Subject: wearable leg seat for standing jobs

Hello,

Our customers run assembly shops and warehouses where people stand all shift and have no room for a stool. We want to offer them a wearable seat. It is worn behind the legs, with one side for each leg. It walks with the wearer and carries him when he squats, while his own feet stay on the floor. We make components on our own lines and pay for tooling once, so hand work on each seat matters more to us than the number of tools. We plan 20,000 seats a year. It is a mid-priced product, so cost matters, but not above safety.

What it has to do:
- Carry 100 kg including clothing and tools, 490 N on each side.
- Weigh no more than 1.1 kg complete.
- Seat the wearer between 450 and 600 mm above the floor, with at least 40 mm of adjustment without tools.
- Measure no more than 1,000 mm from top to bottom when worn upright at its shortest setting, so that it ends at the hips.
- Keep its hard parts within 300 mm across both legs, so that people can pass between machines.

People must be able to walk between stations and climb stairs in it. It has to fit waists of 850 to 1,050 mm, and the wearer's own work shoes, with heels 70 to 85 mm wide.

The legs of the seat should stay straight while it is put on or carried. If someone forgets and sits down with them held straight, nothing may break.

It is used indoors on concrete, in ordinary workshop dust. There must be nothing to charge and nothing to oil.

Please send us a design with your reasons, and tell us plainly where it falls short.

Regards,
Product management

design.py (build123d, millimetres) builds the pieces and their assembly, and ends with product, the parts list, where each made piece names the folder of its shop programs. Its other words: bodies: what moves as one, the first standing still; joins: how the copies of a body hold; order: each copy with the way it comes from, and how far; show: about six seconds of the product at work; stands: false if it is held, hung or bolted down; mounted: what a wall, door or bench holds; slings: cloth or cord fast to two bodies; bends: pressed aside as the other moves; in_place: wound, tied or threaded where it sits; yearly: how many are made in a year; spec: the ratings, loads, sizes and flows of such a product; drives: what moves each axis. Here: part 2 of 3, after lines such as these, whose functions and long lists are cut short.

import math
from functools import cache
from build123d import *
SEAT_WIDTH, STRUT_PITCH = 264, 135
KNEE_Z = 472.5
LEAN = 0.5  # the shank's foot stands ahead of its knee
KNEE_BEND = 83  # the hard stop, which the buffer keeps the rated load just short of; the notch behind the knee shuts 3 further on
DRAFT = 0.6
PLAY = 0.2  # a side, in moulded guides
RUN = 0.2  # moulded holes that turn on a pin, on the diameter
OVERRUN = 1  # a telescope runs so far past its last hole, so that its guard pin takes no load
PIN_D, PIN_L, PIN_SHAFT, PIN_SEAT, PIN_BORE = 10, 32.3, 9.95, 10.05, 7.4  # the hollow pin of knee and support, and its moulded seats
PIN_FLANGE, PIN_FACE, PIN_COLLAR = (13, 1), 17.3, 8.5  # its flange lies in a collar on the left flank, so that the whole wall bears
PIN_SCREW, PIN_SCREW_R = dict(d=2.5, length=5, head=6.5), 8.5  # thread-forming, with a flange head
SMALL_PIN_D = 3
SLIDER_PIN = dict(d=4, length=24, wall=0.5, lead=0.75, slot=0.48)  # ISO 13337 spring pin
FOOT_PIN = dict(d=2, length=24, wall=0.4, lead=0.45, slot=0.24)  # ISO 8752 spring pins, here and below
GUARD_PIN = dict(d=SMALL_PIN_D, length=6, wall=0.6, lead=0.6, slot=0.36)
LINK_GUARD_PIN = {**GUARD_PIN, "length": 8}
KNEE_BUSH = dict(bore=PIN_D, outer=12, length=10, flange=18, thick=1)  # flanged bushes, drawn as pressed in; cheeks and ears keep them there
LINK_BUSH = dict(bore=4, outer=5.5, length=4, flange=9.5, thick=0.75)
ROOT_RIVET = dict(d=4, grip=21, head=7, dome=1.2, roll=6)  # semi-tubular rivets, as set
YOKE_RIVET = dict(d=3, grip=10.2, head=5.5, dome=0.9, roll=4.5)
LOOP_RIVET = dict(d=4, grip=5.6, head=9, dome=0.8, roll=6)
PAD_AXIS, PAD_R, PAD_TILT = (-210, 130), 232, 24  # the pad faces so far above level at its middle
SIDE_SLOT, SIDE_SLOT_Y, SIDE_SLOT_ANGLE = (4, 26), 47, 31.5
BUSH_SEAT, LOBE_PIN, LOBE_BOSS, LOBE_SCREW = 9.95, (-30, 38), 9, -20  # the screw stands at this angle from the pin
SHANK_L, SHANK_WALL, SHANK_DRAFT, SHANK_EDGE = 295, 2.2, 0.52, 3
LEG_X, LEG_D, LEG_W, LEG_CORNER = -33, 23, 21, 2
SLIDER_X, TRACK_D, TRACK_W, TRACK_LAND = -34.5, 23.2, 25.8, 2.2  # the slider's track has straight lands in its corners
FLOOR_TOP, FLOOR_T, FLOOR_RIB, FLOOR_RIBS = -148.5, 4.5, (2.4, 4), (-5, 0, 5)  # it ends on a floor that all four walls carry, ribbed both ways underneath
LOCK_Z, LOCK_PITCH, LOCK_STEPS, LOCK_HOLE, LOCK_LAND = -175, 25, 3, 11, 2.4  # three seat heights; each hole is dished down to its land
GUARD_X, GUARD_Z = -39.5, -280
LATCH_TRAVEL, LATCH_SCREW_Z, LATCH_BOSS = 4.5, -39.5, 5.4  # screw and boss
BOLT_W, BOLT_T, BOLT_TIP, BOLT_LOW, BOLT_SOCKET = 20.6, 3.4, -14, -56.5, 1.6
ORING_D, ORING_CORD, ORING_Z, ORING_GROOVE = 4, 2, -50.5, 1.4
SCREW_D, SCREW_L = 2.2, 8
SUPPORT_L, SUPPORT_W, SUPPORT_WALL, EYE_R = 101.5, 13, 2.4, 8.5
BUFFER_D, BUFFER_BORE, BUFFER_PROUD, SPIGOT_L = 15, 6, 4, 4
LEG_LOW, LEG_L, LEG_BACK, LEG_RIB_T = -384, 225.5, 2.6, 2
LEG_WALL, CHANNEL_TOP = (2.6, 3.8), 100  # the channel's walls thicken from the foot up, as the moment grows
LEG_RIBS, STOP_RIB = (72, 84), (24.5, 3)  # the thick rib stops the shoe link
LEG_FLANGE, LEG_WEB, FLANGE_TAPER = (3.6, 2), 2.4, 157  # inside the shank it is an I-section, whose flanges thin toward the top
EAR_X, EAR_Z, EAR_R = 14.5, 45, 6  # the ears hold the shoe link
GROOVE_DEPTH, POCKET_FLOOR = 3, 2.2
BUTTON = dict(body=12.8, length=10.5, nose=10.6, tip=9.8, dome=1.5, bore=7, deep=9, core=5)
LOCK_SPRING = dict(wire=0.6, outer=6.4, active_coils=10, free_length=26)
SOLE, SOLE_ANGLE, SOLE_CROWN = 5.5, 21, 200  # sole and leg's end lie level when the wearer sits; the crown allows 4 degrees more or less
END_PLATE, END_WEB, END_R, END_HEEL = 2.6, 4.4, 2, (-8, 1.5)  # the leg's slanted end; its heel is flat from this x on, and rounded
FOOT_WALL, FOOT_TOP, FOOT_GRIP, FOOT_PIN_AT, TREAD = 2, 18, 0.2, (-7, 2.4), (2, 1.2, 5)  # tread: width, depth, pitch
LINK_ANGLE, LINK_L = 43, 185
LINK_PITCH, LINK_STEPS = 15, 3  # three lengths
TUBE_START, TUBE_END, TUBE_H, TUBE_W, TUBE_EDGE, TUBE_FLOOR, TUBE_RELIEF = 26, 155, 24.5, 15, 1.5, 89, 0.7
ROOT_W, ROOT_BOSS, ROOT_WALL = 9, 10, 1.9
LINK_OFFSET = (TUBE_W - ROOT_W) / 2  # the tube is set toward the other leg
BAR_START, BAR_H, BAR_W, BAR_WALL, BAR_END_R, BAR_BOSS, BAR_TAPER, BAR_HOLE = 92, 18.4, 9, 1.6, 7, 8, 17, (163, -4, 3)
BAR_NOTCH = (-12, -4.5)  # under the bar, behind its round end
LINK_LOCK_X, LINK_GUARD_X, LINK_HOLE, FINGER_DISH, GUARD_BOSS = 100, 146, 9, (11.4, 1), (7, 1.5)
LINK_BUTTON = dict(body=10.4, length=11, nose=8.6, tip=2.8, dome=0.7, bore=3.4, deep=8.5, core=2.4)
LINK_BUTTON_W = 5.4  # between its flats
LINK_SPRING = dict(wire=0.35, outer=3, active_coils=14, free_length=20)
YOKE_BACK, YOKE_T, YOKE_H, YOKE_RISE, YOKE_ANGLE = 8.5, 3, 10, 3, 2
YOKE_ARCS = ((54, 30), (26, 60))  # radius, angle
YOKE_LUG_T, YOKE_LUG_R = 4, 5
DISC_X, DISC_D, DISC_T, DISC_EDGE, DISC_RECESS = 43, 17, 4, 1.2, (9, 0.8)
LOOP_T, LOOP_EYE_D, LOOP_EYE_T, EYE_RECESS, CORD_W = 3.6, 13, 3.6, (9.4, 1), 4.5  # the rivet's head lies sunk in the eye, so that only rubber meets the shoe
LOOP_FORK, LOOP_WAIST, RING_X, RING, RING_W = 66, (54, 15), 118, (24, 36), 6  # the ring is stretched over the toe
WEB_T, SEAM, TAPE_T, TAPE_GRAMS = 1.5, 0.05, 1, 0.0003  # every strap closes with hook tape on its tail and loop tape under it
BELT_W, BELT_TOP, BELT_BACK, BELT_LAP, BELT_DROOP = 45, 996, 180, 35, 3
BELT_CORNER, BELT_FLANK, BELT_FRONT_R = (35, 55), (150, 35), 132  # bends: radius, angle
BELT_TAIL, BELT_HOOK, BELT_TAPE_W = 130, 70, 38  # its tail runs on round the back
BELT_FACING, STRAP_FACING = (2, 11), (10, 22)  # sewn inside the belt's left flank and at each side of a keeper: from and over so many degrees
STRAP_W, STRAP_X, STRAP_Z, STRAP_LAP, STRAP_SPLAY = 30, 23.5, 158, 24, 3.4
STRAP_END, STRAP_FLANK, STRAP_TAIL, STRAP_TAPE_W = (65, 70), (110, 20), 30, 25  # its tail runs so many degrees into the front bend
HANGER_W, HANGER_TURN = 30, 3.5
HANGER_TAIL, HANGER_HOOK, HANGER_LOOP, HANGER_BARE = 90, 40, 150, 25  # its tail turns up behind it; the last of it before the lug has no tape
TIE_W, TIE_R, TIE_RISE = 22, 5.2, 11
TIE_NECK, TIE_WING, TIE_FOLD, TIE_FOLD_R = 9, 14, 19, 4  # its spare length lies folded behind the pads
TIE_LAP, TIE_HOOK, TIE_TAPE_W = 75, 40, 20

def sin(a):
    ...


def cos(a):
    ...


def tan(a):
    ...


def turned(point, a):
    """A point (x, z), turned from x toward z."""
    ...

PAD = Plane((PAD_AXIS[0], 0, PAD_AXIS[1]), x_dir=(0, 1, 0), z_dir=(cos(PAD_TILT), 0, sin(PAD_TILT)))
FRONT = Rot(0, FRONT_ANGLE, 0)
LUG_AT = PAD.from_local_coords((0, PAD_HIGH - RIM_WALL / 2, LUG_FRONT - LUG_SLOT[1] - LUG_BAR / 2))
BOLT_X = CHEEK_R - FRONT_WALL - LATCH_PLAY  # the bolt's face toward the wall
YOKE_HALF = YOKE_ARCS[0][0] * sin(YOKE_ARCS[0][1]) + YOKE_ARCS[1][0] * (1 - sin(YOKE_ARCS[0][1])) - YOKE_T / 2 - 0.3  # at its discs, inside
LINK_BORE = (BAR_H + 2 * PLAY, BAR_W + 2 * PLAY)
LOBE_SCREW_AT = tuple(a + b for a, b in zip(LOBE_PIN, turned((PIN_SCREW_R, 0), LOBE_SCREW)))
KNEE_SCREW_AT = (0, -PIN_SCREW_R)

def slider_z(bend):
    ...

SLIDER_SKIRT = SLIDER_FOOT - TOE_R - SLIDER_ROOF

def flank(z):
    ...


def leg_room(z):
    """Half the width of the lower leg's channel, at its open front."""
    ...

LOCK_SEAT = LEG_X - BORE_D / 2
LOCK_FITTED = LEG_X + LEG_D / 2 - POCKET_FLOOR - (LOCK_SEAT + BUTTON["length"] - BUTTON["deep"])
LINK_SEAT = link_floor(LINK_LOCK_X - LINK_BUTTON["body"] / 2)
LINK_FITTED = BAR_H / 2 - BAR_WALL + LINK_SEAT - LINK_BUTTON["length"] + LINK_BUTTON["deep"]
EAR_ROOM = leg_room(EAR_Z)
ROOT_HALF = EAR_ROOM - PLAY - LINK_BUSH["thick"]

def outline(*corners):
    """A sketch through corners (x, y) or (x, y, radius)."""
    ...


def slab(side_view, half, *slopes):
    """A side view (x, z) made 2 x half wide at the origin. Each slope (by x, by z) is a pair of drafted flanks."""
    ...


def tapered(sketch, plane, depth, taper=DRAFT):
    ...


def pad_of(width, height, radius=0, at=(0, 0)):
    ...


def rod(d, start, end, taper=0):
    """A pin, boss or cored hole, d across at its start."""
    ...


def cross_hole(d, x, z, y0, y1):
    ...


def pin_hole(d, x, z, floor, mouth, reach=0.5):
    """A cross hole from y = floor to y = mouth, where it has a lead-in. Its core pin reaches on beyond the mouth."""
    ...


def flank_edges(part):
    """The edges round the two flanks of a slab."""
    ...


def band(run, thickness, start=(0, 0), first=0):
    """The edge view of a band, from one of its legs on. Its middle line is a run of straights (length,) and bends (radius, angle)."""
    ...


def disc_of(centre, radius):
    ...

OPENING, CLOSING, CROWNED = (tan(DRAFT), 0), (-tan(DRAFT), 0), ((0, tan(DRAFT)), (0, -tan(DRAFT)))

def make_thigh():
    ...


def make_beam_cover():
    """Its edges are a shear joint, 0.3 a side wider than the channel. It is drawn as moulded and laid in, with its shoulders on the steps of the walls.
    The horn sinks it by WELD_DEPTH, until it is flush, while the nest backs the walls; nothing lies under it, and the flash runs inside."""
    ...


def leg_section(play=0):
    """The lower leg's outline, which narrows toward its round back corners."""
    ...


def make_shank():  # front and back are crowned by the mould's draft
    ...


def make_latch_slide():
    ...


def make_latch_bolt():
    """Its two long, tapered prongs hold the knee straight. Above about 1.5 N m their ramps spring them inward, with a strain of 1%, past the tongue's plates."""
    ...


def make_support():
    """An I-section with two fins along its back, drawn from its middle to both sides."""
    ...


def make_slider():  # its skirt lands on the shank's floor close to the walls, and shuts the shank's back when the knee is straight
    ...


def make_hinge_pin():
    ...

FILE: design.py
def make_buffer():
    """Polyurethane of 60 Shore D. It cushions the last 5 degrees and bears the rated load; above that the slider's skirt lands."""
    height = SLIDER_SKIRT + BUFFER_PROUD
    lean = height * tan(1)
    with BuildPart() as buffer:
        with BuildSketch(Plane.XZ):
            add(outline((BUFFER_BORE / 2, 0), (BUFFER_D / 2, 0), (BUFFER_D / 2 - lean, height, 1.5), (BUFFER_BORE / 2 + lean, height, 0.5)))
        revolve(axis=Axis.Z)
    return buffer.part


# ---- Lower leg. At the tallest setting the rated load bends it with 29 N m at the shank's mouth
LEG_LOCK_Z, LEG_TRAVEL = LOCK_Z - LEG_LOW, LOCK_PITCH * (LOCK_STEPS - 1)
GROOVE_AT = (GUARD_X - LEG_X, GUARD_Z - LEG_LOW + LEG_TRAVEL / 2)
GROOVE_L, GROOVE_W = LEG_TRAVEL + 2 * OVERRUN + SMALL_PIN_D + 0.1, SMALL_PIN_D + 3 * PLAY
MOUTH_RIBS = [-SHANK_L - LEG_LOW + k * LOCK_PITCH + LEG_RIB_T for k in range(1, LOCK_STEPS)]  # they stand where the shank's mouth bears
LEG_END = Plane((0, 0, 0), x_dir=(cos(SOLE_ANGLE), 0, sin(SOLE_ANGLE)), z_dir=(-sin(SOLE_ANGLE), 0, cos(SOLE_ANGLE)))
CHANNEL_LOW = LEG_D / 2 * tan(SOLE_ANGLE) + END_PLATE


def end_line(x, above=0):
    return (x, x * tan(SOLE_ANGLE) + above)


def leg_side():
    x, heel = LEG_D / 2 + 0.3, end_line(END_HEEL[0])
    return outline(heel, (*end_line(x), END_R), (x, LEG_L + 0.01), (-x - 0.7, LEG_L - 0.3, 2.5), (-x, heel[1], END_HEEL[1]))


@cache
def leg_pockets():
    """The channel between its ribs, open to the front."""
    with BuildSketch() as cells:
        add(outline(*((side * leg_room(z), z) for side, z in ((-1, CHANNEL_LOW), (1, CHANNEL_LOW), (1, CHANNEL_TOP), (-1, CHANNEL_TOP)))))
        for z, thickness in (STOP_RIB, *((z, LEG_RIB_T) for z in LEG_RIBS)):
            add(pad_of(LEG_W, thickness, at=(0, z)), mode=Mode.SUBTRACT)
        add(pad_of(LEG_RIB_T, LEG_L, at=(0, LEG_RIBS[0] + LEG_L / 2)), mode=Mode.SUBTRACT)
        fillet(cells.vertices(), 1.2)
    with BuildPart() as pockets:
        for cell in cells.faces():
            add(tapered(cell, Plane.YZ.offset(LEG_D / 2), LEG_BACK - LEG_D))
    return pockets.part


@cache
def side_pockets(side):
    """The cells of the I-section on one side. The top one passes round the button's boss."""
    low, top, boss = GROOVE_AT[1] - GROOVE_L / 2 + GROOVE_W / 2, LEG_L - LEG_RIB_T, BUTTON["body"] / 2 + LEG_BACK
    edge = [(LEG_D / 2 - LEG_FLANGE[0], low), (LEG_D / 2 - LEG_FLANGE[0], FLANGE_TAPER), (LEG_D / 2 - LEG_FLANGE[1], top)]
    with BuildSketch() as cells:
        add(outline(*edge, *((-x, z) for x, z in edge[::-1])))
        for z in (*MOUTH_RIBS, FLANGE_TAPER):
            add(pad_of(LEG_D, LEG_RIB_T, at=(0, z)), mode=Mode.SUBTRACT)
        fillet(cells.vertices(), 2)
    with BuildPart() as pockets:
        for cell in cells.faces():
            add(tapered(cell, Plane.XZ.offset(-side * (LEG_W / 2 + 1)), side * (LEG_W / 2 + 1 - LEG_WEB / 2)))
        add(rod(2 * boss, (-LEG_D, 0, LEG_LOCK_Z), (LEG_D, 0, LEG_LOCK_Z)), mode=Mode.SUBTRACT)
    return pockets.part


def end_pocket(side, reach=1):
    """It cores out the wedge between the slanted end and the channel."""
    back, top = LEG_BACK - LEG_D / 2, CHANNEL_LOW - LEG_RIB_T
    cell = outline((*end_line(back, END_PLATE), 0.8), ((top - END_PLATE) / tan(SOLE_ANGLE), top, 0.8), (back, top, 0.8))
    return tapered(cell, Plane.XZ.offset(-side * END_WEB / 2), side * (END_WEB / 2 - LEG_W / 2 - reach), -DRAFT)


def guard_groove(reach=1):
    """The guard pin's way through the ribs. Driven on into a cell, the pin frees the leg."""
    with BuildPart() as groove:
        with BuildSketch(Plane.XZ.offset(LEG_W / 2 - GROOVE_DEPTH)):
            with Locations(GROOVE_AT):
                SlotOverall(GROOVE_L, GROOVE_W, rotation=90)
        extrude(amount=GROOVE_DEPTH + reach)
    return groove.part


def ear_hole(reach=0.5):
    return pin_hole(ROOT_RIVET["d"] + 0.1, EAR_X, EAR_Z, -LEG_W / 2 - 1, LEG_W / 2, reach)


def make_lower_leg():
    front = LEG_D / 2
    with BuildSketch() as ear:
        add(outline((front, EAR_Z - EAR_R - 1), (EAR_X, EAR_Z - EAR_R + 0.1), (EAR_X, EAR_Z + EAR_R - 0.1), (front, EAR_Z + EAR_R + 1)))
        add(disc_of((EAR_X, EAR_Z), EAR_R))
        split(bisect_by=Plane.YZ.offset(front))
    with BuildPart() as ears:
        add(slab(ear.sketch, LEG_W / 2 + front * tan(DRAFT), CLOSING))
        add(Pos(front, 0, EAR_Z) * slab(pad_of(40, 40), EAR_ROOM, (tan(DRAFT), leg_room(1) - leg_room(0))), mode=Mode.SUBTRACT)
    with BuildPart() as leg:
        add(tapered(leg_section(), Plane.XY.offset(LEG_L), -LEG_L - front, 0))
        add(slab(leg_side(), LEG_W), mode=Mode.INTERSECT)
        for room in (leg_pockets(), side_pockets(1), side_pockets(-1), end_pocket(1), end_pocket(-1), guard_groove()):
            add(room, mode=Mode.SUBTRACT)
        add(ears.part)
        add(ear_hole(), mode=Mode.SUBTRACT)
        # The lock button's blind pocket is deeper than the button is long
        add(rod(BUTTON["body"] + 3 * PLAY, (-front, 0, LEG_LOCK_Z), (front - POCKET_FLOOR, 0, LEG_LOCK_Z), DRAFT), mode=Mode.SUBTRACT)
        add(cross_hole(FOOT_PIN["d"], *FOOT_PIN_AT, -12, 12), mode=Mode.SUBTRACT)
    return leg.part


def button(body, length, nose, tip, dome, bore, deep, core):
    """Origin: its shoulder, which the spring holds against the wall. The domed nose points down."""
    brim = (nose / 2 - tip * tan(DRAFT), dome - tip)
    with BuildPart() as part:
        with BuildSketch(Plane.XZ):
            with BuildLine():
                Polyline(brim, (nose / 2, 0), (body / 2, 0), (body / 2 - length * tan(DRAFT), length), (bore / 2 + deep * tan(DRAFT), length),
                         (bore / 2, length - deep), (core / 2, length - deep), (core / 2 - 0.1, nose / 4 - tip), (0, nose / 4 - tip), (0, -tip))
                TangentArc((0, -tip), brim, tangent=(1, 0))
            make_face()
        revolve(axis=Axis.Z)
    return part.part


def make_lock_button():
    return button(**BUTTON)


def make_link_button():  # its flats fit the bar, and its long nose fills a hole that takes a finger tip
    with BuildPart() as part:
        add(button(**LINK_BUTTON))
        add(slab(pad_of(30, 30), LINK_BUTTON_W / 2, *CROWNED), mode=Mode.INTERSECT)
    return part.part


def spring(length, wire, outer, **_):
    with BuildPart() as part:
        with BuildSketch():
            Circle(outer / 2)
            Circle(outer / 2 - wire, mode=Mode.SUBTRACT)
        extrude(amount=length)
    return part.part


def make_lock_spring():
    return spring(LOCK_FITTED, **LOCK_SPRING)


def make_link_spring():
    return spring(LINK_FITTED, **LINK_SPRING)


def foot_socket(by=0):
    """The room for the leg's end, or so much larger all round."""
    with BuildPart() as socket:
        add(tapered(pad_of(LEG_D + 2 * (by - FOOT_GRIP), LEG_W + 2 * (by - FOOT_GRIP), 0.5), Plane.XY.offset(FOOT_TOP + 1), -2 * FOOT_TOP, 0))
        split(bisect_by=LEG_END.offset(-by))
    return socket.part


def make_foot():  # its sole is evenly thick, and rises toward the front as far as the leg leans when the wearer sits
    width, depth, pitch = TREAD
    sole = LEG_END.offset(-SOLE)
    with BuildPart() as foot:
        add(tapered(pad_of(LEG_D + 2 * FOOT_WALL, LEG_W + 2 * FOOT_WALL, 3), Plane.XY.offset(FOOT_TOP), -2 * FOOT_TOP))
        add(slab(disc_of(turned((0, SOLE_CROWN - SOLE), SOLE_ANGLE), SOLE_CROWN), LEG_W), mode=Mode.INTERSECT)
        fillet(foot.faces().sort_by(Axis.Z)[0].edges(), 1.2)
        fillet(foot.edges().group_by(Axis.Z)[-1], 0.6)
        add(foot_socket(), mode=Mode.SUBTRACT)
        with Locations([sole.from_local_coords(((k - 2) * pitch, 0, 0)) for k in range(4)]):
            Box(width, LEG_W - 2, 2 * depth, mode=Mode.SUBTRACT)  # tread
        add(cross_hole(FOOT_PIN["d"], *FOOT_PIN_AT, -LEG_W, LEG_W), mode=Mode.SUBTRACT)
    return foot.part


# ---- Shoe link
LINK_HOLES, LINK_TRAVEL = [LINK_LOCK_X + k * LINK_PITCH for k in range(LINK_STEPS)], LINK_PITCH * (LINK_STEPS - 1)


def tube_room(end=TUBE_END):
    """A straight guide at the corners, with drafted flats between them."""
    height, width = LINK_BORE
    plane = Plane((TUBE_FLOOR, LINK_OFFSET, 0), x_dir=(0, 1, 0), z_dir=(1, 0, 0))
    with BuildPart() as room:
        add(tapered(pad_of(width, height), plane, end - TUBE_FLOOR, 0))
        add(tapered(pad_of(width + 2 * TUBE_RELIEF, height - 5), plane, end - TUBE_FLOOR, -SHANK_DRAFT))
        add(tapered(pad_of(width - 3.4, height + 2 * TUBE_RELIEF), plane, end - TUBE_FLOOR, -SHANK_DRAFT))
    return room.part


def tube_holes(reach=3):
    """The button's holes lie in dishes that take a finger tip."""
    (dish_d, dish_depth), low = FINGER_DISH, -TUBE_H / 2
    with BuildPart() as holes:
        for x, d in [(x, LINK_HOLE) for x in LINK_HOLES] + [(LINK_GUARD_X, SMALL_PIN_D)]:
            add(rod(d, (x, LINK_OFFSET, 0.5 - LINK_BORE[0] / 2), (x, LINK_OFFSET, low - reach)))
        for x in LINK_HOLES:
            add(rod(dish_d, (x, LINK_OFFSET, low), (x, LINK_OFFSET, low - reach)))
            with Locations((x, LINK_OFFSET, low + dish_depth / 2)):
                Cone(dish_d / 2, LINK_HOLE / 2, dish_depth)
    return holes.part


def root_pocket(reach=1):
    """Cores out the root, and the tube up to its bore, from below."""
    r, low = TUBE_H / 2 - ROOT_WALL, -TUBE_H / 2 - reach
    lean, start, end, opening = (r - low) * tan(DRAFT), TUBE_START + ROOT_WALL, TUBE_FLOOR - ROOT_WALL, (0, -tan(DRAFT))
    with BuildPart() as pockets:
        add(slab(outline((-r - lean, low), (TUBE_START - 1 + lean, low), (TUBE_START - 1, r, 1), (-r, r, r - 0.5)), ROOT_W / 2 - ROOT_WALL, opening))
        with Locations((0, LINK_OFFSET, 0)):
            add(slab(outline((start - lean, low), (end + lean, low), (end, r, 1), (start, r, 1)), TUBE_W / 2 - ROOT_WALL, opening))
    return pockets.part


@cache
def make_right_link_tube():
    middle = Plane.XZ.offset(-LINK_OFFSET)
    with BuildSketch() as root:
        with Locations((TUBE_START / 2 + 2, 0)):
            SlotCenterToCenter(TUBE_START + 4, TUBE_H)
        split(bisect_by=Plane.YZ.offset(TUBE_START + 1), keep=Keep.BOTTOM)
    body = pad_of(TUBE_END - TUBE_START, TUBE_H, at=((TUBE_END + TUBE_START) / 2, 0))
    with BuildSketch() as whole:
        add([root.sketch, body])
    with BuildPart() as tube:
        add(tapered(whole.sketch, middle, TUBE_W / 2))
        add(tapered(body, middle, -TUBE_W / 2))
        fillet(flank_edges(tube.part).filter_by(lambda e: abs(e.center().Y - LINK_OFFSET) > 5 and TUBE_END - 1 > e.center().X and abs(e.center().X - TUBE_START) > 1), TUBE_EDGE)
        add(tapered(root.sketch, middle, LINK_OFFSET - ROOT_W / 2))
        for y in (1, -1):
            add(rod(ROOT_BOSS, (0, y * ROOT_W / 2, 0), (0, y * ROOT_HALF, 0), 2))
        add(rod(GUARD_BOSS[0], (LINK_GUARD_X, LINK_OFFSET, 1 - TUBE_H / 2), (LINK_GUARD_X, LINK_OFFSET, -GUARD_BOSS[1] - TUBE_H / 2)))
        add(root_pocket(), mode=Mode.SUBTRACT)
        for side in (1, -1):
            add(pin_hole(LINK_BUSH["outer"], 0, 0, 0, side * ROOT_HALF), mode=Mode.SUBTRACT)
        add(tube_room(), mode=Mode.SUBTRACT)
        add(tube_holes(), mode=Mode.SUBTRACT)
    return tube.part


def make_left_link_tube():
    with BuildPart() as tube:
        add(mirror(make_right_link_tube(), Plane.XZ, mode=Mode.PRIVATE))
    return tube.part


def bar_pockets():
    """Origin: the yoke's pin. Open to the underside; the guard pin runs in the middle one, and is driven on into it to free the bar."""
    under, spare = Plane.XY.offset(-BAR_H / 2), OVERRUN + SMALL_PIN_D / 2 + 0.05
    guard, lock = LINK_GUARD_X - LINK_L, LINK_LOCK_X - LINK_L
    slot = (guard - LINK_TRAVEL - spare, guard + spare)
    seat = pad_of(LINK_BUTTON["body"] + 3 * PLAY, LINK_BUTTON_W + 3 * PLAY, 1.5, (lock, 0))
    with BuildPart() as pockets:
        for x0, x1 in (slot, (slot[1] + BAR_WALL, BAR_NOTCH[0] - BAR_WALL - 0.4)):
            add(tapered(pad_of(x1 - x0, BAR_W - 2 * BAR_WALL, 0.8, ((x0 + x1) / 2, 0)), under, BAR_H - BAR_WALL - 0.6 * (x1 > -20)))
        between = (lock + LINK_BUTTON["body"] / 2 + slot[0]) / 2
        add(rod(BAR_W - 2 * BAR_WALL - 0.6, (between, 0, -BAR_H / 2), (between, 0, BAR_H / 2 - BAR_WALL), DRAFT))
        add(tapered(seat, under, BAR_H - BAR_WALL))
        add(tapered(pad_of(20, YOKE_LUG_T + 2 * PLAY + BAR_H * tan(DRAFT), at=(1, 0)), under, BAR_H))
    return pockets.part


FORK_HALF = YOKE_RIVET["grip"] / 2


def fork_hole(reach=0.5):
    return pin_hole(YOKE_RIVET["d"] + 0.1, 0, 0, -BAR_W, FORK_HALF, reach)


def make_link_bar():
    start, half, (notch_x, notch_z) = BAR_START - LINK_L, BAR_H / 2, BAR_NOTCH
    with BuildSketch() as side:
        add(outline((start, 0), (start + 0.2, -half, 1), (notch_x, -half, 1), (notch_x + 1, notch_z, 1.5), (0, notch_z), (0.9, BAR_END_R - 0.06), (-BAR_TAPER, half), (start + 0.2, half, 1)))
        Circle(BAR_END_R)
    with BuildPart() as bar:
        add(slab(side.sketch, BAR_W / 2, *CROWNED))
        add(cross_hole(BAR_BOSS, 0, 0, -FORK_HALF, FORK_HALF))
        add(bar_pockets(), mode=Mode.SUBTRACT)
        add(fork_hole(), mode=Mode.SUBTRACT)
        add(cross_hole(BAR_HOLE[2], BAR_HOLE[0] - LINK_L, BAR_HOLE[1], -10, 10), mode=Mode.SUBTRACT)
    return bar.part


def disc_holes(side, reach=1):
    outside = YOKE_HALF + DISC_T
    with BuildPart() as holes:
        add(cross_hole(LOOP_RIVET["d"] + RUN, DISC_X, 0, side * (YOKE_HALF - 0.1), side * (outside + reach)))
        add(cross_hole(DISC_RECESS[0], DISC_X, 0, side * (outside - DISC_RECESS[1]), side * (outside + reach)))
    return holes.part


def make_heel_yoke():  # origin: above its pin, in the middle of the band's height
    """A springy bow of unfilled polyamide: 69 between the loop's eyes, it opens to a heel of 85 with some 15 N."""
    (big, a), (small, b) = YOKE_ARCS
    back, half = YOKE_BACK + YOKE_T / 2, big * sin(a) + small * (1 - cos(b))
    shoulder, end = (back + big * (1 - cos(a)), big * sin(a)), back + big * (1 - cos(a)) + small * sin(b)
    with BuildLine() as bow:
        Line((DISC_X, half), (end, half))
        RadiusArc((end, half), shoulder, -small)
        RadiusArc(shoulder, (shoulder[0], -shoulder[1]), -big)
        RadiusArc((shoulder[0], -shoulder[1]), (end, -half), -small)
        Line((end, -half), (DISC_X, -half))
    wide, thin, high = YOKE_T / 2, YOKE_T / 2 - YOKE_H / 2 * tan(1), YOKE_H / 2
    with BuildSketch() as lug:
        add(disc_of((0, -YOKE_RISE), YOKE_LUG_R))
        add(outline((0, -YOKE_RISE - YOKE_LUG_R + 0.1), (YOKE_BACK + 1.5, 0.5 - YOKE_H / 2), (YOKE_BACK + 1.5, YOKE_H / 2 - 0.5), (-1, YOKE_LUG_R - YOKE_RISE - 0.1)))
    with BuildPart() as disc:
        with BuildSketch():
            add(outline((0, -DISC_T), (DISC_D / 2, -DISC_T, 0.3), (DISC_D / 2, DISC_T / 2, DISC_EDGE), (0, DISC_T / 2)))
        revolve(axis=Axis.Y)
        add(slab(pad_of(DISC_D + 2, DISC_D + 2), DISC_T / 2, *CROWNED), mode=Mode.INTERSECT)
    with BuildPart() as yoke:
        with BuildSketch(Plane.YZ.offset(DISC_X)):
            with Locations((half, 0)):
                add(outline((wide, 0), (thin, high, 0.8), (-thin, high, 0.8), (-wide, 0), (-thin, -high, 0.8), (thin, -high, 0.8)))
        sweep(path=bow.wire())
        add(slab(lug.sketch, YOKE_LUG_T / 2, *CROWNED))
        for side in (1, -1):
            with Locations(Pos(DISC_X, side * (YOKE_HALF + DISC_T / 2), 0) * Rot(90 - 90 * side, 0, 0)):
                add(disc.part)
            add(disc_holes(side), mode=Mode.SUBTRACT)
        add(cross_hole(YOKE_RIVET["d"] + RUN, 0, -YOKE_RISE, -5, 5), mode=Mode.SUBTRACT)
    return yoke.part

def make_shoe_loop():  # origin: between its rivets
    outer, inner, (waist_x, waist_y) = YOKE_HALF - 0.1, YOKE_HALF - LOOP_EYE_T + 0.1, LOOP_WAIST
    neck = RING_X - RING[0] + RING_W + 4
    edge = [(5.4, outer), (12, outer, 6), (waist_x, waist_y, 40), (neck, waist_y + 3)]
    fork = [(waist_x - 6, waist_y - CORD_W + 0.5, 40), (9, inner, 4), (5.4, inner)]
    with BuildSketch() as plan:
        add(outline(*edge, *((c[0], -c[1], *c[2:]) for c in edge[::-1] + fork[::-1]), (LOOP_FORK + 6, 0, 1.5), *fork))
        with Locations((RING_X, 0)):
            Ellipse(*RING)
            Ellipse(RING[0] - RING_W, RING[1] - RING_W, mode=Mode.SUBTRACT)
        fillet(plan.vertices().filter_by(lambda v: v.X > waist_x + 20 and waist_y < abs(v.Y) < waist_y + 5), 6)
    with BuildPart() as loop:
        add(tapered(plan.sketch, Plane.XY.offset(-LOOP_T / 2), LOOP_T, 0))
        fillet(loop.edges().filter_by(lambda e: abs(e.center().Z) > 1 and e.center().X > 6), 1.2)
        for side in (1, -1):
            add(cross_hole(LOOP_EYE_D, 0, 0, side * YOKE_HALF, side * (YOKE_HALF - LOOP_EYE_T)))
            add(cross_hole(EYE_RECESS[0], 0, 0, side * (YOKE_HALF - LOOP_EYE_T + EYE_RECESS[1]), side * (inner - 1)), mode=Mode.SUBTRACT)
        add(cross_hole(LOOP_RIVET["d"] + RUN, 0, 0, -50, 50), mode=Mode.SUBTRACT)
    return loop.part


# ---- Harness: each strap starts at its origin and runs along x
def run_length(run):
    return sum(leg[0] if len(leg) == 1 else leg[0] * math.radians(abs(leg[1])) for leg in run)


def beside(run, by):
    """The same run, so much further out in its left-hand bends."""
    return [leg if len(leg) == 1 else (leg[0] + math.copysign(1, leg[1]) * by, leg[1]) for leg in run]


EASE = (2.5,)  # a short straight between two bends
STEP = WEB_T + 2 * TAPE_T + SEAM  # from a lap's inner layer to its outer
BELT_HALF = BELT_BACK / 2 + BELT_CORNER[0] * sin(BELT_CORNER[1]) + EASE[0] * cos(BELT_CORNER[1]) + BELT_FLANK[0] * (1 - sin(BELT_CORNER[1]))
BELT_SIDE = BELT_CORNER[0] * (1 - cos(BELT_CORNER[1])) + EASE[0] * sin(BELT_CORNER[1]) + BELT_FLANK[0] * cos(BELT_CORNER[1])
BELT_REAR = [(BELT_LAP,), BELT_FLANK, EASE, BELT_CORNER, (BELT_BACK - STEP,), BELT_CORNER, EASE, BELT_FLANK]
BELT_RUN = [*BELT_REAR, (BELT_LAP,), (BELT_FRONT_R, 90), (2 * (BELT_HALF - BELT_FRONT_R),), (BELT_FRONT_R, 90), *beside(BELT_REAR[:4], STEP), (BELT_TAIL,)]
QUARTER = [STRAP_FLANK, EASE, STRAP_END]
STRAP_HALF = EASE[0] / 2 + STRAP_END[0] * sin(STRAP_END[1]) + EASE[0] * cos(STRAP_END[1]) + STRAP_FLANK[0] * (1 - sin(STRAP_END[1]))
STRAP_SIDE = STRAP_END[0] * (1 - cos(STRAP_END[1])) + EASE[0] * sin(STRAP_END[1]) + STRAP_FLANK[0] * cos(STRAP_END[1])
STRAP_FORE = [(STRAP_LAP,), *QUARTER, EASE, (STRAP_END[0], STRAP_TAIL)]
STRAP_RUN = [(STRAP_LAP,), *QUARTER, EASE, *QUARTER[::-1], (STRAP_LAP,), *QUARTER, (EASE[0] + STEP,), *QUARTER[::-1], *beside(STRAP_FORE[:3] + STRAP_FORE[-1:], STEP)]
HANGER_X = LUG_AT.X + HANGER_TURN
JOGGLE = (6, 30)
DROOP_R = 40
HANGER_LEAD = (BELT_W * sin(BELT_DROOP) + DROOP_R * (1 - cos(BELT_DROOP)), BELT_W * cos(BELT_DROOP) + DROOP_R * sin(BELT_DROOP))
HANGER_DROP = BELT_TOP - HANGER_LEAD[1] - KNEE_Z - LUG_AT.Z
HANGER_RUN = [(BELT_W,), (DROOP_R, BELT_DROOP), (HANGER_DROP,), (HANGER_TURN, -180), (6,), (JOGGLE[0], -JOGGLE[1]),
              ((2 * HANGER_TURN - STEP - 2 * JOGGLE[0] * (1 - cos(JOGGLE[1]))) / sin(JOGGLE[1]),), JOGGLE, (HANGER_TAIL,)]
TIE_SPAN = STRUT_PITCH - 2 * SIDE_SLOT_Y - 2 * TIE_R
TIE_TURN = (TIE_R, 90)
TIE_BACK = TIE_SPAN + 4 * TIE_R + 2 * TIE_WING
TIE_SIDE = [TIE_TURN, (TIE_NECK,), (TIE_R, -90), (TIE_WING,), (TIE_FOLD_R, 180), (TIE_FOLD,), (TIE_FOLD_R, -180), (TIE_FOLD,)]
TIE_RUN = [(TIE_LAP,), (TIE_FOLD_R, 180), *TIE_SIDE[::-1], (TIE_SPAN,), *TIE_SIDE, (TIE_FOLD_R + STEP / 2, 180), (TIE_BACK,)]  # it closes behind the pads


def make_waist_belt():  # drawn at a girth of 945; it closes from 770 to 1160
    return slab(band(BELT_RUN, WEB_T), BELT_W / 2)


def make_thigh_strap():  # elastic, drawn at a girth of 540; it closes from 460 to 590, and stretches to 680
    return slab(band(STRAP_RUN, WEB_T), STRAP_W / 2)


def make_hanger():  # its tail sets the pad up to 30 higher or 20 lower
    return slab(band(HANGER_RUN, WEB_T), HANGER_W / 2)


def make_tie_strap():  # soft elastic that stretches by 130%, a loop of 345 that lets out to 380: a stride of 40 degrees stretches it by a fifth at most, a stair step of 60 by four fifths
    return slab(band(TIE_RUN, WEB_T), TIE_W / 2)


# ---- Bought parts
def tape(run, legs, side, width):
    """Hook or loop tape on the last legs of a run, on its right-hand (1) or left-hand (-1) face."""
    by = side * (WEB_T + TAPE_T) / 2
    return slab(band(beside(run, by), TAPE_T, (0, -by), -legs), width / 2)


def end_tape(run, length, side, width):
    """Tape on the end of a run's last straight."""
    return tape([*run[:-1], (run[-1][0] - length,), (length,)], 1, side, width)


def facing(straight, radius, angles, width):
    """Tape inside the bend that follows a straight."""
    return tape([(straight,), *((radius, angle) for angle in angles)], 1, -1, width)


def spring_pin(d, length, wall, lead, slot):
    """As it sits in its hole; origin: its middle."""
    with BuildPart() as pin:
        Cylinder(d / 2, length)
        chamfer(pin.edges().filter_by(GeomType.CIRCLE), lead, wall / 2)
        Cylinder(d / 2 - wall, length, mode=Mode.SUBTRACT)
        with Locations((0, -d / 2, 0)):
            Box(slot, d, length, mode=Mode.SUBTRACT)
    return pin.part


def bush(bore, outer, length, flange, thick):
    with BuildPart() as part:
        with BuildSketch(Plane.XZ):
            low, inner = thick - length, bore / 2 + 0.03
            add(outline((inner, low), (outer / 2 - 0.3, low), (outer / 2, low + 0.5), (outer / 2, 0), (flange / 2, 0), (flange / 2, thick, 0.2), (inner + 0.3, thick), (inner, thick - 0.3)))
        revolve(axis=Axis.Z)
    return part.part


def rivet(d, grip, head, dome, roll):
    """Semi-tubular, with its tip rolled over."""
    bore, curl, low = 0.7 * d, d / 5, -grip
    with BuildPart() as part:
        with BuildSketch(Plane.XZ):
            with BuildLine():
                Polyline((head / 2, dome / 3), (head / 2, 0), (d / 2, 0), (d / 2, low), (roll / 2, low))
                ThreePointArc((roll / 2, low), ((roll + bore) / 4, low - 0.9 * curl), (bore / 2, low))
                Polyline((bore / 2, low), (bore / 2, low + curl), (0, low + curl), (0, dome))
                TangentArc((0, dome), (head / 2, dome / 3), tangent=(1, 0))
            make_face()
        revolve(axis=Axis.Z)
    return part.part


def make_pin_screw():
    d, length, head = PIN_SCREW.values()
    with BuildPart() as screw:
        with BuildSketch(Plane.XZ):
            add(outline((0, -length), (d / 2 - 0.4, -length), (d / 2, 0.6 - length), (d / 2, 0), (head / 2, 0), (head / 2, 0.6), (d - 0.2, 0.7), (d - 0.2, 1.9, 0.8), (0, 1.9)))
        revolve(axis=Axis.Z)
    return screw.part


def make_latch_screw():
    with BuildPart() as screw:
        with BuildSketch(Plane.XZ):
            add(outline((0, -SCREW_L), (0.2, -SCREW_L), (SCREW_D / 2, 1.8 - SCREW_L), (SCREW_D / 2, 0), (2.1, 0), (2.1, 1.8, 0.8), (0, 1.8)))
        revolve(axis=Axis.Z)
    return screw.part


def make_friction_ring():
    with BuildPart() as ring:
        Torus((ORING_D + ORING_CORD) / 2, ORING_CORD / 2)
    return ring.part


# ---- Where things stand. Each list holds the right strut, then the left
SIDES = (-1, 1)
WEARER = Rot(0, 0, -90)
LEFTWARD, RIGHTWARD = Rot(-90, 0, 0), Rot(90, 0, 0)  # z to +y, z to -y
KNEES = [WEARER * Pos(0, side * STRUT_PITCH / 2, KNEE_Z) for side in SIDES]
SHANKS = [knee * Rot(0, -LEAN, 0) for knee in KNEES]
LATCHES = [shank * FRONT for shank in SHANKS]
SLIDERS = [shank * Pos(SLIDER_X, 0, slider_z(0)) for shank in SHANKS]
LOBES = [knee * Pos(LOBE_PIN[0], 0, LOBE_PIN[1]) for knee in KNEES]
SUPPORT_LEAN = math.degrees(math.asin((LOBE_PIN[0] - turned((SLIDER_X, slider_z(0)), LEAN)[0]) / SUPPORT_L))
PIN_SCREWS = [place * Pos(x, PIN_FACE, z) * LEFTWARD for knee, shank in zip(KNEES, SHANKS) for place, (x, z) in ((knee, LOBE_SCREW_AT), (shank, KNEE_SCREW_AT))]
LEGS = [shank * Pos(LEG_X, 0, LEG_LOW) for shank in SHANKS]
LOCKS = [shank * Pos(LOCK_SEAT, 0, LOCK_Z) * Rot(0, 90, 0) for shank in SHANKS]
LINKS = [leg * Pos(EAR_X, 0, EAR_Z) * Rot(0, LINK_ANGLE + LEAN, 0) for leg in LEGS]
TUBES = [link * Pos(0, -side * LINK_OFFSET, 0) for link, side in zip(LINKS, SIDES)]
LINK_LOCKS = [tube * Pos(LINK_LOCK_X, 0, -LINK_SEAT) for tube in TUBES]
BARS = [tube * Pos(LINK_L, 0, 0) for tube in TUBES]
YOKES = [bar * Rot(0, -LINK_ANGLE - YOKE_ANGLE, 0) * Pos(0, 0, YOKE_RISE) for bar in BARS]
LOOPS = [yoke * Pos(DISC_X, 0, 0) for yoke in YOKES]
WAIST = WEARER * Pos(HANGER_X + HANGER_LEAD[0], 0, BELT_TOP) * Rot(0, BELT_DROOP, 0)
HANGERS = [WAIST * Pos(0, side * STRUT_PITCH / 2, 0) * Rot(0, 90, 0) for side in SIDES]
TIE_START = Pos(PAD_R + TIE_RISE - TIE_NECK - TIE_R - 6 * TIE_FOLD_R, TIE_LAP - TIE_BACK / 2, 0) * Rot(0, 0, -90) * LEFTWARD
TIE_AT = WEARER * Pos(PAD_AXIS[0], 0, KNEE_Z + PAD_AXIS[1]) * Rot(0, -SIDE_SLOT_ANGLE, 0) * TIE_START
# Belt and thigh straps start on the wearer's left: the belt toward the back, the straps toward the front
BELT_AT = WAIST * Pos(BELT_SIDE + BELT_LAP - WEB_T, BELT_HALF - STEP, -BELT_W / 2) * RIGHTWARD * Rot(0, 0, 180)
STRAP_BACKS = [knee * Pos(STRAP_X, 0, STRAP_Z) * Rot(0, 0, side * STRAP_SPLAY) for knee, side in zip(KNEES, SIDES)]
STRAPS = [back * Pos(STRAP_SIDE, STRAP_HALF - STEP / 2, 0) * RIGHTWARD for back in STRAP_BACKS]

if __name__ == "__main__":
    thigh, beam_cover, shank, support, slider, buffer = make_thigh(), make_beam_cover(), make_shank(), make_support(), make_slider(), make_buffer()
    latch_slide, latch_bolt, latch_screw, friction_ring = make_latch_slide(), make_latch_bolt(), make_latch_screw(), make_friction_ring()
    lower_leg, lock_button, lock_spring, foot = make_lower_leg(), make_lock_button(), make_lock_spring(), make_foot()
    link_bar, link_button, link_spring, heel_yoke, shoe_loop = make_link_bar(), make_link_button(), make_link_spring(), make_heel_yoke(), make_shoe_loop()
    hanger, thigh_strap, hinge_pin, pin_screw = make_hanger(), make_thigh_strap(), make_hinge_pin(), make_pin_screw()
    strap_facing = facing((EASE[0] + STEP) / 2, STRAP_END[0], STRAP_FACING, STRAP_W)
    knee_bush, link_bush, loop_rivet = bush(**KNEE_BUSH), bush(**LINK_BUSH), rivet(**LOOP_RIVET)
    assembly = Compound(children=[
        BELT_AT * make_waist_belt(),  # Waist belt-1
        BELT_AT * end_tape(BELT_RUN, BELT_HOOK, -1, BELT_TAPE_W),  # Belt hook tape-1
        BELT_AT * tape(BELT_REAR, len(BELT_REAR), 1, BELT_TAPE_W),  # Belt loop tape-1
        BELT_AT * facing(BELT_LAP, BELT_FLANK[0], BELT_FACING, BELT_W),  # Belt facing-1
        *[at * hanger for at in HANGERS],  # Hanger
        *[at * end_tape(HANGER_RUN, HANGER_HOOK, 1, STRAP_TAPE_W) for at in HANGERS],  # Hanger hook tape
        *[at * end_tape([*HANGER_RUN[:2], (HANGER_DROP - HANGER_BARE,)], HANGER_LOOP, 1, STRAP_TAPE_W) for at in HANGERS],  # Hanger loop tape
        TIE_AT * make_tie_strap(),  # Tie strap-1
        TIE_AT * end_tape(TIE_RUN, TIE_HOOK, -1, TIE_TAPE_W),  # Tie hook tape-1
        TIE_AT * tape([(TIE_LAP,)], 1, 1, TIE_TAPE_W),  # Tie loop tape-1
        *[at * thigh_strap for at in STRAPS],  # Thigh strap
        *[at * tape(STRAP_RUN, 3, -1, STRAP_TAPE_W) for at in STRAPS],  # Strap hook tape
        *[at * tape(STRAP_FORE, len(STRAP_FORE), 1, STRAP_TAPE_W) for at in STRAPS],  # Strap loop tape
        *[at * Plane((0, 0, 0), (0, side, 0), (1, 0, 0)).location * strap_facing for at in STRAP_BACKS for side in SIDES],  # Strap facing
        *[at * thigh for at in KNEES],  # Seat and thigh beam
        *[at * beam_cover for at in KNEES],  # Beam cover
        *[at * Rot(0, 0, turn) * Pos(0, BUSH_SEAT, 0) * LEFTWARD * knee_bush for at in KNEES for turn in (0, 180)],  # Knee bush
        *[at * Pos(0, PIN_FACE - PIN_L, 0) * LEFTWARD * hinge_pin for seats in zip(LOBES, SHANKS) for at in seats],  # Hinge pin
        *[at * pin_screw for at in PIN_SCREWS],  # Pin screw
        *[at * Rot(0, SUPPORT_LEAN, 0) * support for at in LOBES],  # Support
        *[at * slider for at in SLIDERS],  # Slider
        *[at * LEFTWARD * spring_pin(**SLIDER_PIN) for at in SLIDERS],  # Slider pin
        *[at * shank for at in SHANKS],  # Shank
        *[at * Pos(SLIDER_X, 0, FLOOR_TOP) * buffer for at in SHANKS],  # Buffer
        *[at * latch_slide for at in LATCHES],  # Latch slide
        *[at * latch_bolt for at in LATCHES],  # Latch bolt
        *[at * Pos(BOLT_X - BOLT_T, 0, LATCH_SCREW_Z) * Rot(0, -90, 0) * latch_screw for at in LATCHES],  # Latch screw
        *[at * Pos(BOLT_X - ORING_GROOVE + ORING_CORD / 2, 0, ORING_Z) * Rot(0, 90, 0) * friction_ring for at in LATCHES],  # Friction ring
        *[at * lower_leg for at in LEGS],  # Lower leg
        *[at * lock_button for at in LOCKS],  # Lock button
        *[at * Pos(0, 0, BUTTON["length"] - BUTTON["deep"]) * lock_spring for at in LOCKS],  # Lock spring
        *[at * Pos(GUARD_X, GUARD_PIN["length"] / 2 - flank(GUARD_Z), GUARD_Z) * LEFTWARD * spring_pin(**GUARD_PIN) for at in SHANKS],  # Leg guard pin
        *[at * foot for at in LEGS],  # Foot
        *[at * Pos(FOOT_PIN_AT[0], 0, FOOT_PIN_AT[1]) * LEFTWARD * spring_pin(**FOOT_PIN) for at in LEGS],  # Foot pin
        *[at * Pos(0, LEG_W / 2, 0) * LEFTWARD * rivet(**ROOT_RIVET) for at in LINKS],  # Link pin
        *[at * Rot(0, 0, turn) * Pos(0, ROOT_HALF, 0) * LEFTWARD * link_bush for at in LINKS for turn in (0, 180)],  # Link bush
        LINKS[0] * make_right_link_tube(),  # Right link tube-1
        LINKS[1] * make_left_link_tube(),  # Left link tube-1
        *[at * Pos(LINK_GUARD_X, 0, (LINK_GUARD_PIN["length"] - TUBE_H) / 2 - GUARD_BOSS[1]) * spring_pin(**LINK_GUARD_PIN) for at in TUBES],  # Link guard pin
        *[at * link_bar for at in BARS],  # Link bar
        *[at * link_button for at in LINK_LOCKS],  # Link button
        *[at * Pos(0, 0, LINK_BUTTON["length"] - LINK_BUTTON["deep"]) * link_spring for at in LINK_LOCKS],  # Link spring
        *[at * Pos(0, FORK_HALF, 0) * LEFTWARD * rivet(**YOKE_RIVET) for at in BARS],  # Yoke pin
        *[at * heel_yoke for at in YOKES],  # Heel yoke
        *[at * shoe_loop for at in LOOPS],  # Shoe loop
        *[at * Rot(0, 0, turn) * Pos(0, YOKE_HALF + DISC_T - DISC_RECESS[1] - LOOP_RIVET["grip"], 0) * RIGHTWARD * loop_rivet for at in LOOPS for turn in (0, 180)],  # Loop rivet
    ])

# ---- How it moves, holds and goes together. It has no drives, cables or boards: the wearer moves it
GREY, BLACK, LIME, WEBBING, TIE_GREY = "#505050 plastic", "#161616 plastic", "#b4f000 plastic", "#141414 fabric", "#444444 fabric"
HIP_RANGE, SUPPORT_RANGE, ROOT_RANGE, YOKE_RANGE = [-20, 70], [-5, 90], [-15.9, 101.5], [-183.5, 49]
LEG_RANGE, LINK_RANGE = ([-OVERRUN, travel + OVERRUN] for travel in (LEG_TRAVEL, LINK_TRAVEL))
LOCK_STROKE = LEG_X + LEG_D / 2 - POCKET_FLOOR - LOCK_SEAT - BUTTON["length"]
LINK_STROKE = BAR_H / 2 - BAR_WALL + LINK_SEAT - LINK_BUTTON["length"]
LOCK_FREE, LINK_FREE = BUTTON["tip"], LINK_BUTTON["tip"] + PLAY  # pressed in so far, the buttons let go
STRUT_LOAD, KNEE_MOMENT, SEATED_LEAN = 490, 110, 24  # for a wearer of 100 kg: N, N m on the knee's stop, and how far the ground's force leans off the leg
UP, DOWN, LEFT, RIGHT, FORWARD = [0, 0, 1], [0, 0, -1], [1, 0, 0], [-1, 0, 0], [0, -1, 0]
THIGH = "Seat and thigh beam"


def made(folder, material, finish):
    return {"folder": folder, "material": material, "finish": finish}


def bought_pin(standard, grams, d, length, **_):
    return {"bought": f"slotted spring pin ISO {standard} {d} x {length}", "material": "spring steel", "finish": "oiled spring steel", "grams": grams, "flexible": True}


def bought_bush(grams, bore, outer, length, flange, **_):
    return {"bought": f"flanged plain bush {bore} x {outer} x {length}, flange {flange}, plastic", "material": "filled pa6 with solid lubricant", "finish": "dark grey plastic", "grams": grams}


def bought_rivet(grams, length, d, head, **_):
    return {"bought": f"semi-tubular rivet {d} x {length}, head {head}, steel", "material": "zinc steel", "finish": "blackened steel", "grams": grams, "set": True}


def bought_tape(kind, width, length, finish=WEBBING):
    return {"bought": f"sew-on {kind} tape {width} wide, cut to {length:.0f}", "material": "fabric", "finish": finish, "grams": round(width * length * TAPE_GRAMS, 1)}


def spot(place, *point):
    return [round(v, 3) for v in (place * Pos(*point or (0, 0, 0))).position]


def way(place, *direction):
    return [round(v, 5) for v in (Rot(*place.orientation) * Pos(*direction)).position]


def taped(strap, tapes, k=1):
    """A strap and its two tapes."""
    return [f"{name}-{k}" for name in (strap, f"{tapes} loop tape", f"{tapes} hook tape")]


def sewn(strap, *tapes):
    return [[tape, strap, "sew"] for tape in tapes]


def sewing(group, copies, coming):
    """The tapes are sewn on while the strap lies flat."""
    return {"group": group, "steps": [{"put": copies[:1]}, *({"put": [tape], "from": coming, "travel": 60} for tape in copies[1:])]}


def strut(k, s):
    """The bodies, joints and steps of one strut."""
    def one(*names):
        return [name if name[-1].isdigit() else f"{name}-{k + 1}" for name in names]

    def two(name):
        return [f"{name}-{2 * k + 1}", f"{name}-{2 * k + 2}"]

    def put(name, coming=None, travel=40, **more):
        return {"put": [f"@{s} {name[1:]}"] if name[0] == "@" else one(name), **({"from": coming, "travel": travel} if coming else {}), **more}

    def joint(name, kind, on, moves, at, axis, span, **more):
        return {"name": f"{s} {name}", "type": kind, "on": on if on == "belt" else f"{s} {on}", "moves": f"{s} {moves}", "at": at, "axis": axis, "range": span, **more}

    def stop(name, at, *between):
        return {"joint": f"{s} {name}", "at": at, "between": one(*between)}

    def sprung(name, holder, pushed, place, sizes, fitted):
        floor = sizes["length"] - sizes["deep"]
        return {"copy": one(name)[0], "from": [f"{s} {holder}", spot(place, 0, 0, floor + fitted)], "to": [f"{s} {pushed}", spot(place, 0, 0, floor)]}

    tube, bushes, link_bushes, rivets = f"{s.title()} link tube-1", two("Knee bush"), two("Link bush"), two("Loop rivet")
    (support_pin, knee_pin), (support_screw, knee_screw) = two("Hinge pin"), two("Pin screw")
    hanger, thigh_strap = taped("Hanger", "Hanger", k + 1), taped("Thigh strap", "Strap", k + 1) + two("Strap facing")
    fore, aft, rise, sink = (way(SHANKS[k], *v) for v in ((1, 0, 0), (-1, 0, 0), UP, DOWN))
    out, back, under = (way(LINKS[k], *v) for v in ((1, 0, 0), (-1, 0, 0), DOWN))
    face, behind = way(LATCHES[k], 1, 0, 0), way(LATCHES[k], -1, 0, 0)
    pressed = [*((bush, THIGH) for bush in bushes), *((bush, tube) for bush in link_bushes), ("Slider pin", "Slider"), ("Buffer", "Shank"),
               ("Leg guard pin", "Shank"), ("Foot pin", "Lower leg"), ("Link guard pin", tube)]
    riveted = [("Link pin", "Lower leg"), ("Yoke pin", "Link bar"), *((rivet, eye) for rivet in rivets for eye in ("Heel yoke", "Shoe loop"))]
    return {
        "bodies": [
            (f"{s} thigh", one(THIGH, "Beam cover", support_pin, support_screw) + hanger + thigh_strap + bushes + TIE * (k == 0)),
            (f"{s} support", one("Support")),
            (f"{s} slider", one("Slider", "Slider pin")),
            (f"{s} shank", one("Shank", "Buffer", knee_pin, knee_screw, "Leg guard pin")),
            (f"{s} latch", one("Latch slide", "Latch bolt", "Latch screw", "Friction ring")),
            (f"{s} leg", one("Lower leg", "Foot", "Foot pin", "Lock spring", "Link pin")),
            (f"{s} leg button", one("Lock button")),
            (f"{s} link", one(tube, "Link guard pin") + link_bushes),
            (f"{s} link bar", one("Link bar", "Yoke pin", "Link spring")),
            (f"{s} link button", one("Link button")),
            (f"{s} yoke", one("Heel yoke", "Shoe loop") + rivets),
        ],
        "joins": [
            [*one("Hanger", "Waist belt-1"), "sew"], *sewn(*hanger), *sewn(*thigh_strap),
            *([*one(strap, THIGH), "tie"] for strap in ("Hanger", "Tie strap-1", "Thigh strap")),  # each goes round a bar of the pad and closes on itself
            [*one("Beam cover", THIGH), "weld"],
            *([*one(*pair), "press"] for pair in pressed),
            *([*one(*pair), "stake"] for pair in riveted),
        ],
        "joints": [
            # The hanger bends and twists every way as the thigh turns about the wearer's hip
            joint("hip", "hinge", "belt", "thigh", spot(HANGERS[k]), RIGHT, HIP_RANGE, flexes=hanger[0], holds_by="hand"),
            joint("knee", "hinge", "thigh", "shank", spot(KNEES[k]), LEFT, [0, KNEE_BEND], holds_by="hand"),
            joint("support", "hinge", "thigh", "support", spot(LOBES[k]), LEFT, SUPPORT_RANGE),
            joint("slider", "slide", "shank", "slider", spot(SLIDERS[k]), sink, [0, slider_z(0) - slider_z(KNEE_BEND)]),
            # Pushed up, the latch holds the knee straight for putting the seat on and for carrying it
            joint("latch", "slide", "shank", "latch", spot(LATCHES[k], BOLT_X, 0, LATCH_SCREW_Z), way(LATCHES[k], *UP), [0, LATCH_TRAVEL], holds_by=one("Friction ring", "Shank")),
            joint("height", "slide", "shank", "leg", spot(SHANKS[k], LEG_X, 0, -SHANK_L), sink, LEG_RANGE, after={f"{s} height button": LOCK_FREE}, holds_by=one("Lock button", "Shank")),
            joint("height button", "slide", "leg", "leg button", spot(LOCKS[k]), fore, [0, LOCK_STROKE]),
            joint("link root", "hinge", "leg", "link", spot(LINKS[k]), RIGHT, ROOT_RANGE, holds_by="posed", lifted=True),
            joint("link length", "slide", "link", "link bar", spot(BARS[k]), out, LINK_RANGE, after={f"{s} link button": LINK_FREE}, holds_by=one("Link button", tube), lifted=True),
            joint("link button", "slide", "link bar", "link button", spot(LINK_LOCKS[k]), way(LINKS[k], *UP), [0, LINK_STROKE]),
            joint("yoke", "hinge", "link bar", "yoke", spot(BARS[k]), RIGHT, YOKE_RANGE, holds_by="posed", lifted=True),
        ],
        "loops": [{"between": [f"{s} support", f"{s} slider"], "at": spot(SLIDERS[k]), "axis": LEFT}],
        "stops": [
            stop("knee", 0, THIGH, "Shank"), stop("knee", KNEE_BEND, "Slider", "Shank"),
            stop("latch", 0, "Latch slide", "Shank"), stop("latch", LATCH_TRAVEL, "Latch slide", "Shank"),
            *(stop("height", end, "Lower leg", "Leg guard pin") for end in LEG_RANGE),
            stop("height button", 0, "Lock button", "Shank"), stop("height button", LOCK_STROKE, "Lock button", "Lower leg"),
            *(stop("link length", end, "Link bar", "Link guard pin") for end in LINK_RANGE),
            stop("link button", 0, "Link button", tube), stop("link button", LINK_STROKE, "Link button", "Link bar"),
            stop("link root", ROOT_RANGE[0], tube, "Lower leg"), *(stop("yoke", end, "Heel yoke", "Link bar") for end in YOKE_RANGE),
        ],
        "bends": [one("Buffer", "Slider")],
        "springs": [sprung("Lock spring", "leg", "leg button", LOCKS[k], BUTTON, LOCK_FITTED), sprung("Link spring", "link bar", "link button", LINK_LOCKS[k], LINK_BUTTON, LINK_FITTED)],
        "order": [
            sewing(f"{s} hanger", hanger, LEFT), sewing(f"{s} strap", thigh_strap, UP),
            {"group": f"{s} support", "steps": [put("Support"), put("Slider", sink), put("Slider pin", LEFT)]},
            {"group": f"{s} thigh", "steps": [put(THIGH), put("Beam cover", way(KNEES[k], -1, 0, 0), 60), put(bushes[0], LEFT, 20), put(bushes[1], RIGHT, 20),
                                              put("@support", DOWN, 60), put(support_pin, LEFT), put(support_screw, LEFT, 15)]},
            {"group": f"{s} bolt", "steps": [put("Latch bolt"), put("Friction ring", face, 10)]},
            {"group": f"{s} shank", "steps": [put("Shank"), put("Buffer", rise, 180), put("Latch slide", face, 20), put("@bolt", behind, 70), put("Latch screw", behind, 70)]},
            {"group": f"{s} yoke", "steps": [put("Heel yoke"), put("Shoe loop", FORWARD), put(rivets[0], RIGHT, 15), put(rivets[1], LEFT, 15)]},
            {"group": f"{s} tube", "steps": [put(tube), put(link_bushes[0], LEFT, 15), put(link_bushes[1], RIGHT, 15)]},
            {"group": f"{s} link", "steps": [put("Link bar"), put("Link spring", under), put("Link button", under), put("@tube", back, 80, aside={one("Link button")[0]: [-LINK_STROKE / 1.5 * v for v in under]}),
                                             put("Link guard pin", under, 15), put("@yoke", FORWARD), put("Yoke pin", LEFT, 15)]},
            {"group": f"{s} strut", "steps": [put("Lower leg"), put("Foot", sink), put("Foot pin", LEFT), put("Lock spring", aft), put("Lock button", aft),
                                              put("@shank", rise, 150, aside={one("Lock button")[0]: [LOCK_FREE * v for v in fore]}), put("Leg guard pin", RIGHT, 15),
                                              put("@thigh", rise, 130), put(knee_pin, LEFT), put(knee_screw, LEFT, 15),
                                              put("@link", fore), put("Link pin", LEFT), put("@strap", in_place="threaded")]},
        ],
        "loads": [{"on": one(THIGH)[0], "newtons": STRUT_LOAD, "way": way(KNEES[k], *-PAD.z_dir), "at": spot(KNEES[k], *PAD.from_local_coords((0, 0, PAD_R)))},
                  {"joint": f"{s} knee", "newton_metres": KNEE_MOMENT},
                  {"on": one("Foot")[0], "newtons": STRUT_LOAD, "way": way(LEGS[k], -sin(SEATED_LEAN), 0, cos(SEATED_LEAN)), "at": spot(LEGS[k], *-SOLE * LEG_END.z_dir)}],
    }


BELT, TIE = [*taped("Waist belt", "Belt"), "Belt facing-1"], taped("Tie strap", "Tie")
STRUTS = [strut(k, s) for k, s in enumerate(("right", "left"))]


def of_struts(key):
    return [item for side in STRUTS for item in side[key]]


def both(**values):
    return {f"{s} {name.replace('_', ' ')}": v for s in ("right", "left") for name, v in values.items()}


def stride(ahead, behind):
    return {f"{ahead} hip": 20, f"{ahead} knee": 25, f"{behind} hip": -8, f"{behind} knee": 5, **both(link_root=25, yoke=-27)}


product = {
    "name": "Wearable leg seat",
    "yearly": 20000,
    "pieces": {
        "Waist belt": made("waist_belt", "fabric", WEBBING),  # belt and hangers are polyester webbing, tie and thigh straps woven elastic
        "Hanger": made("hanger", "fabric", WEBBING),
        "Tie strap": made("tie_strap", "fabric", TIE_GREY),
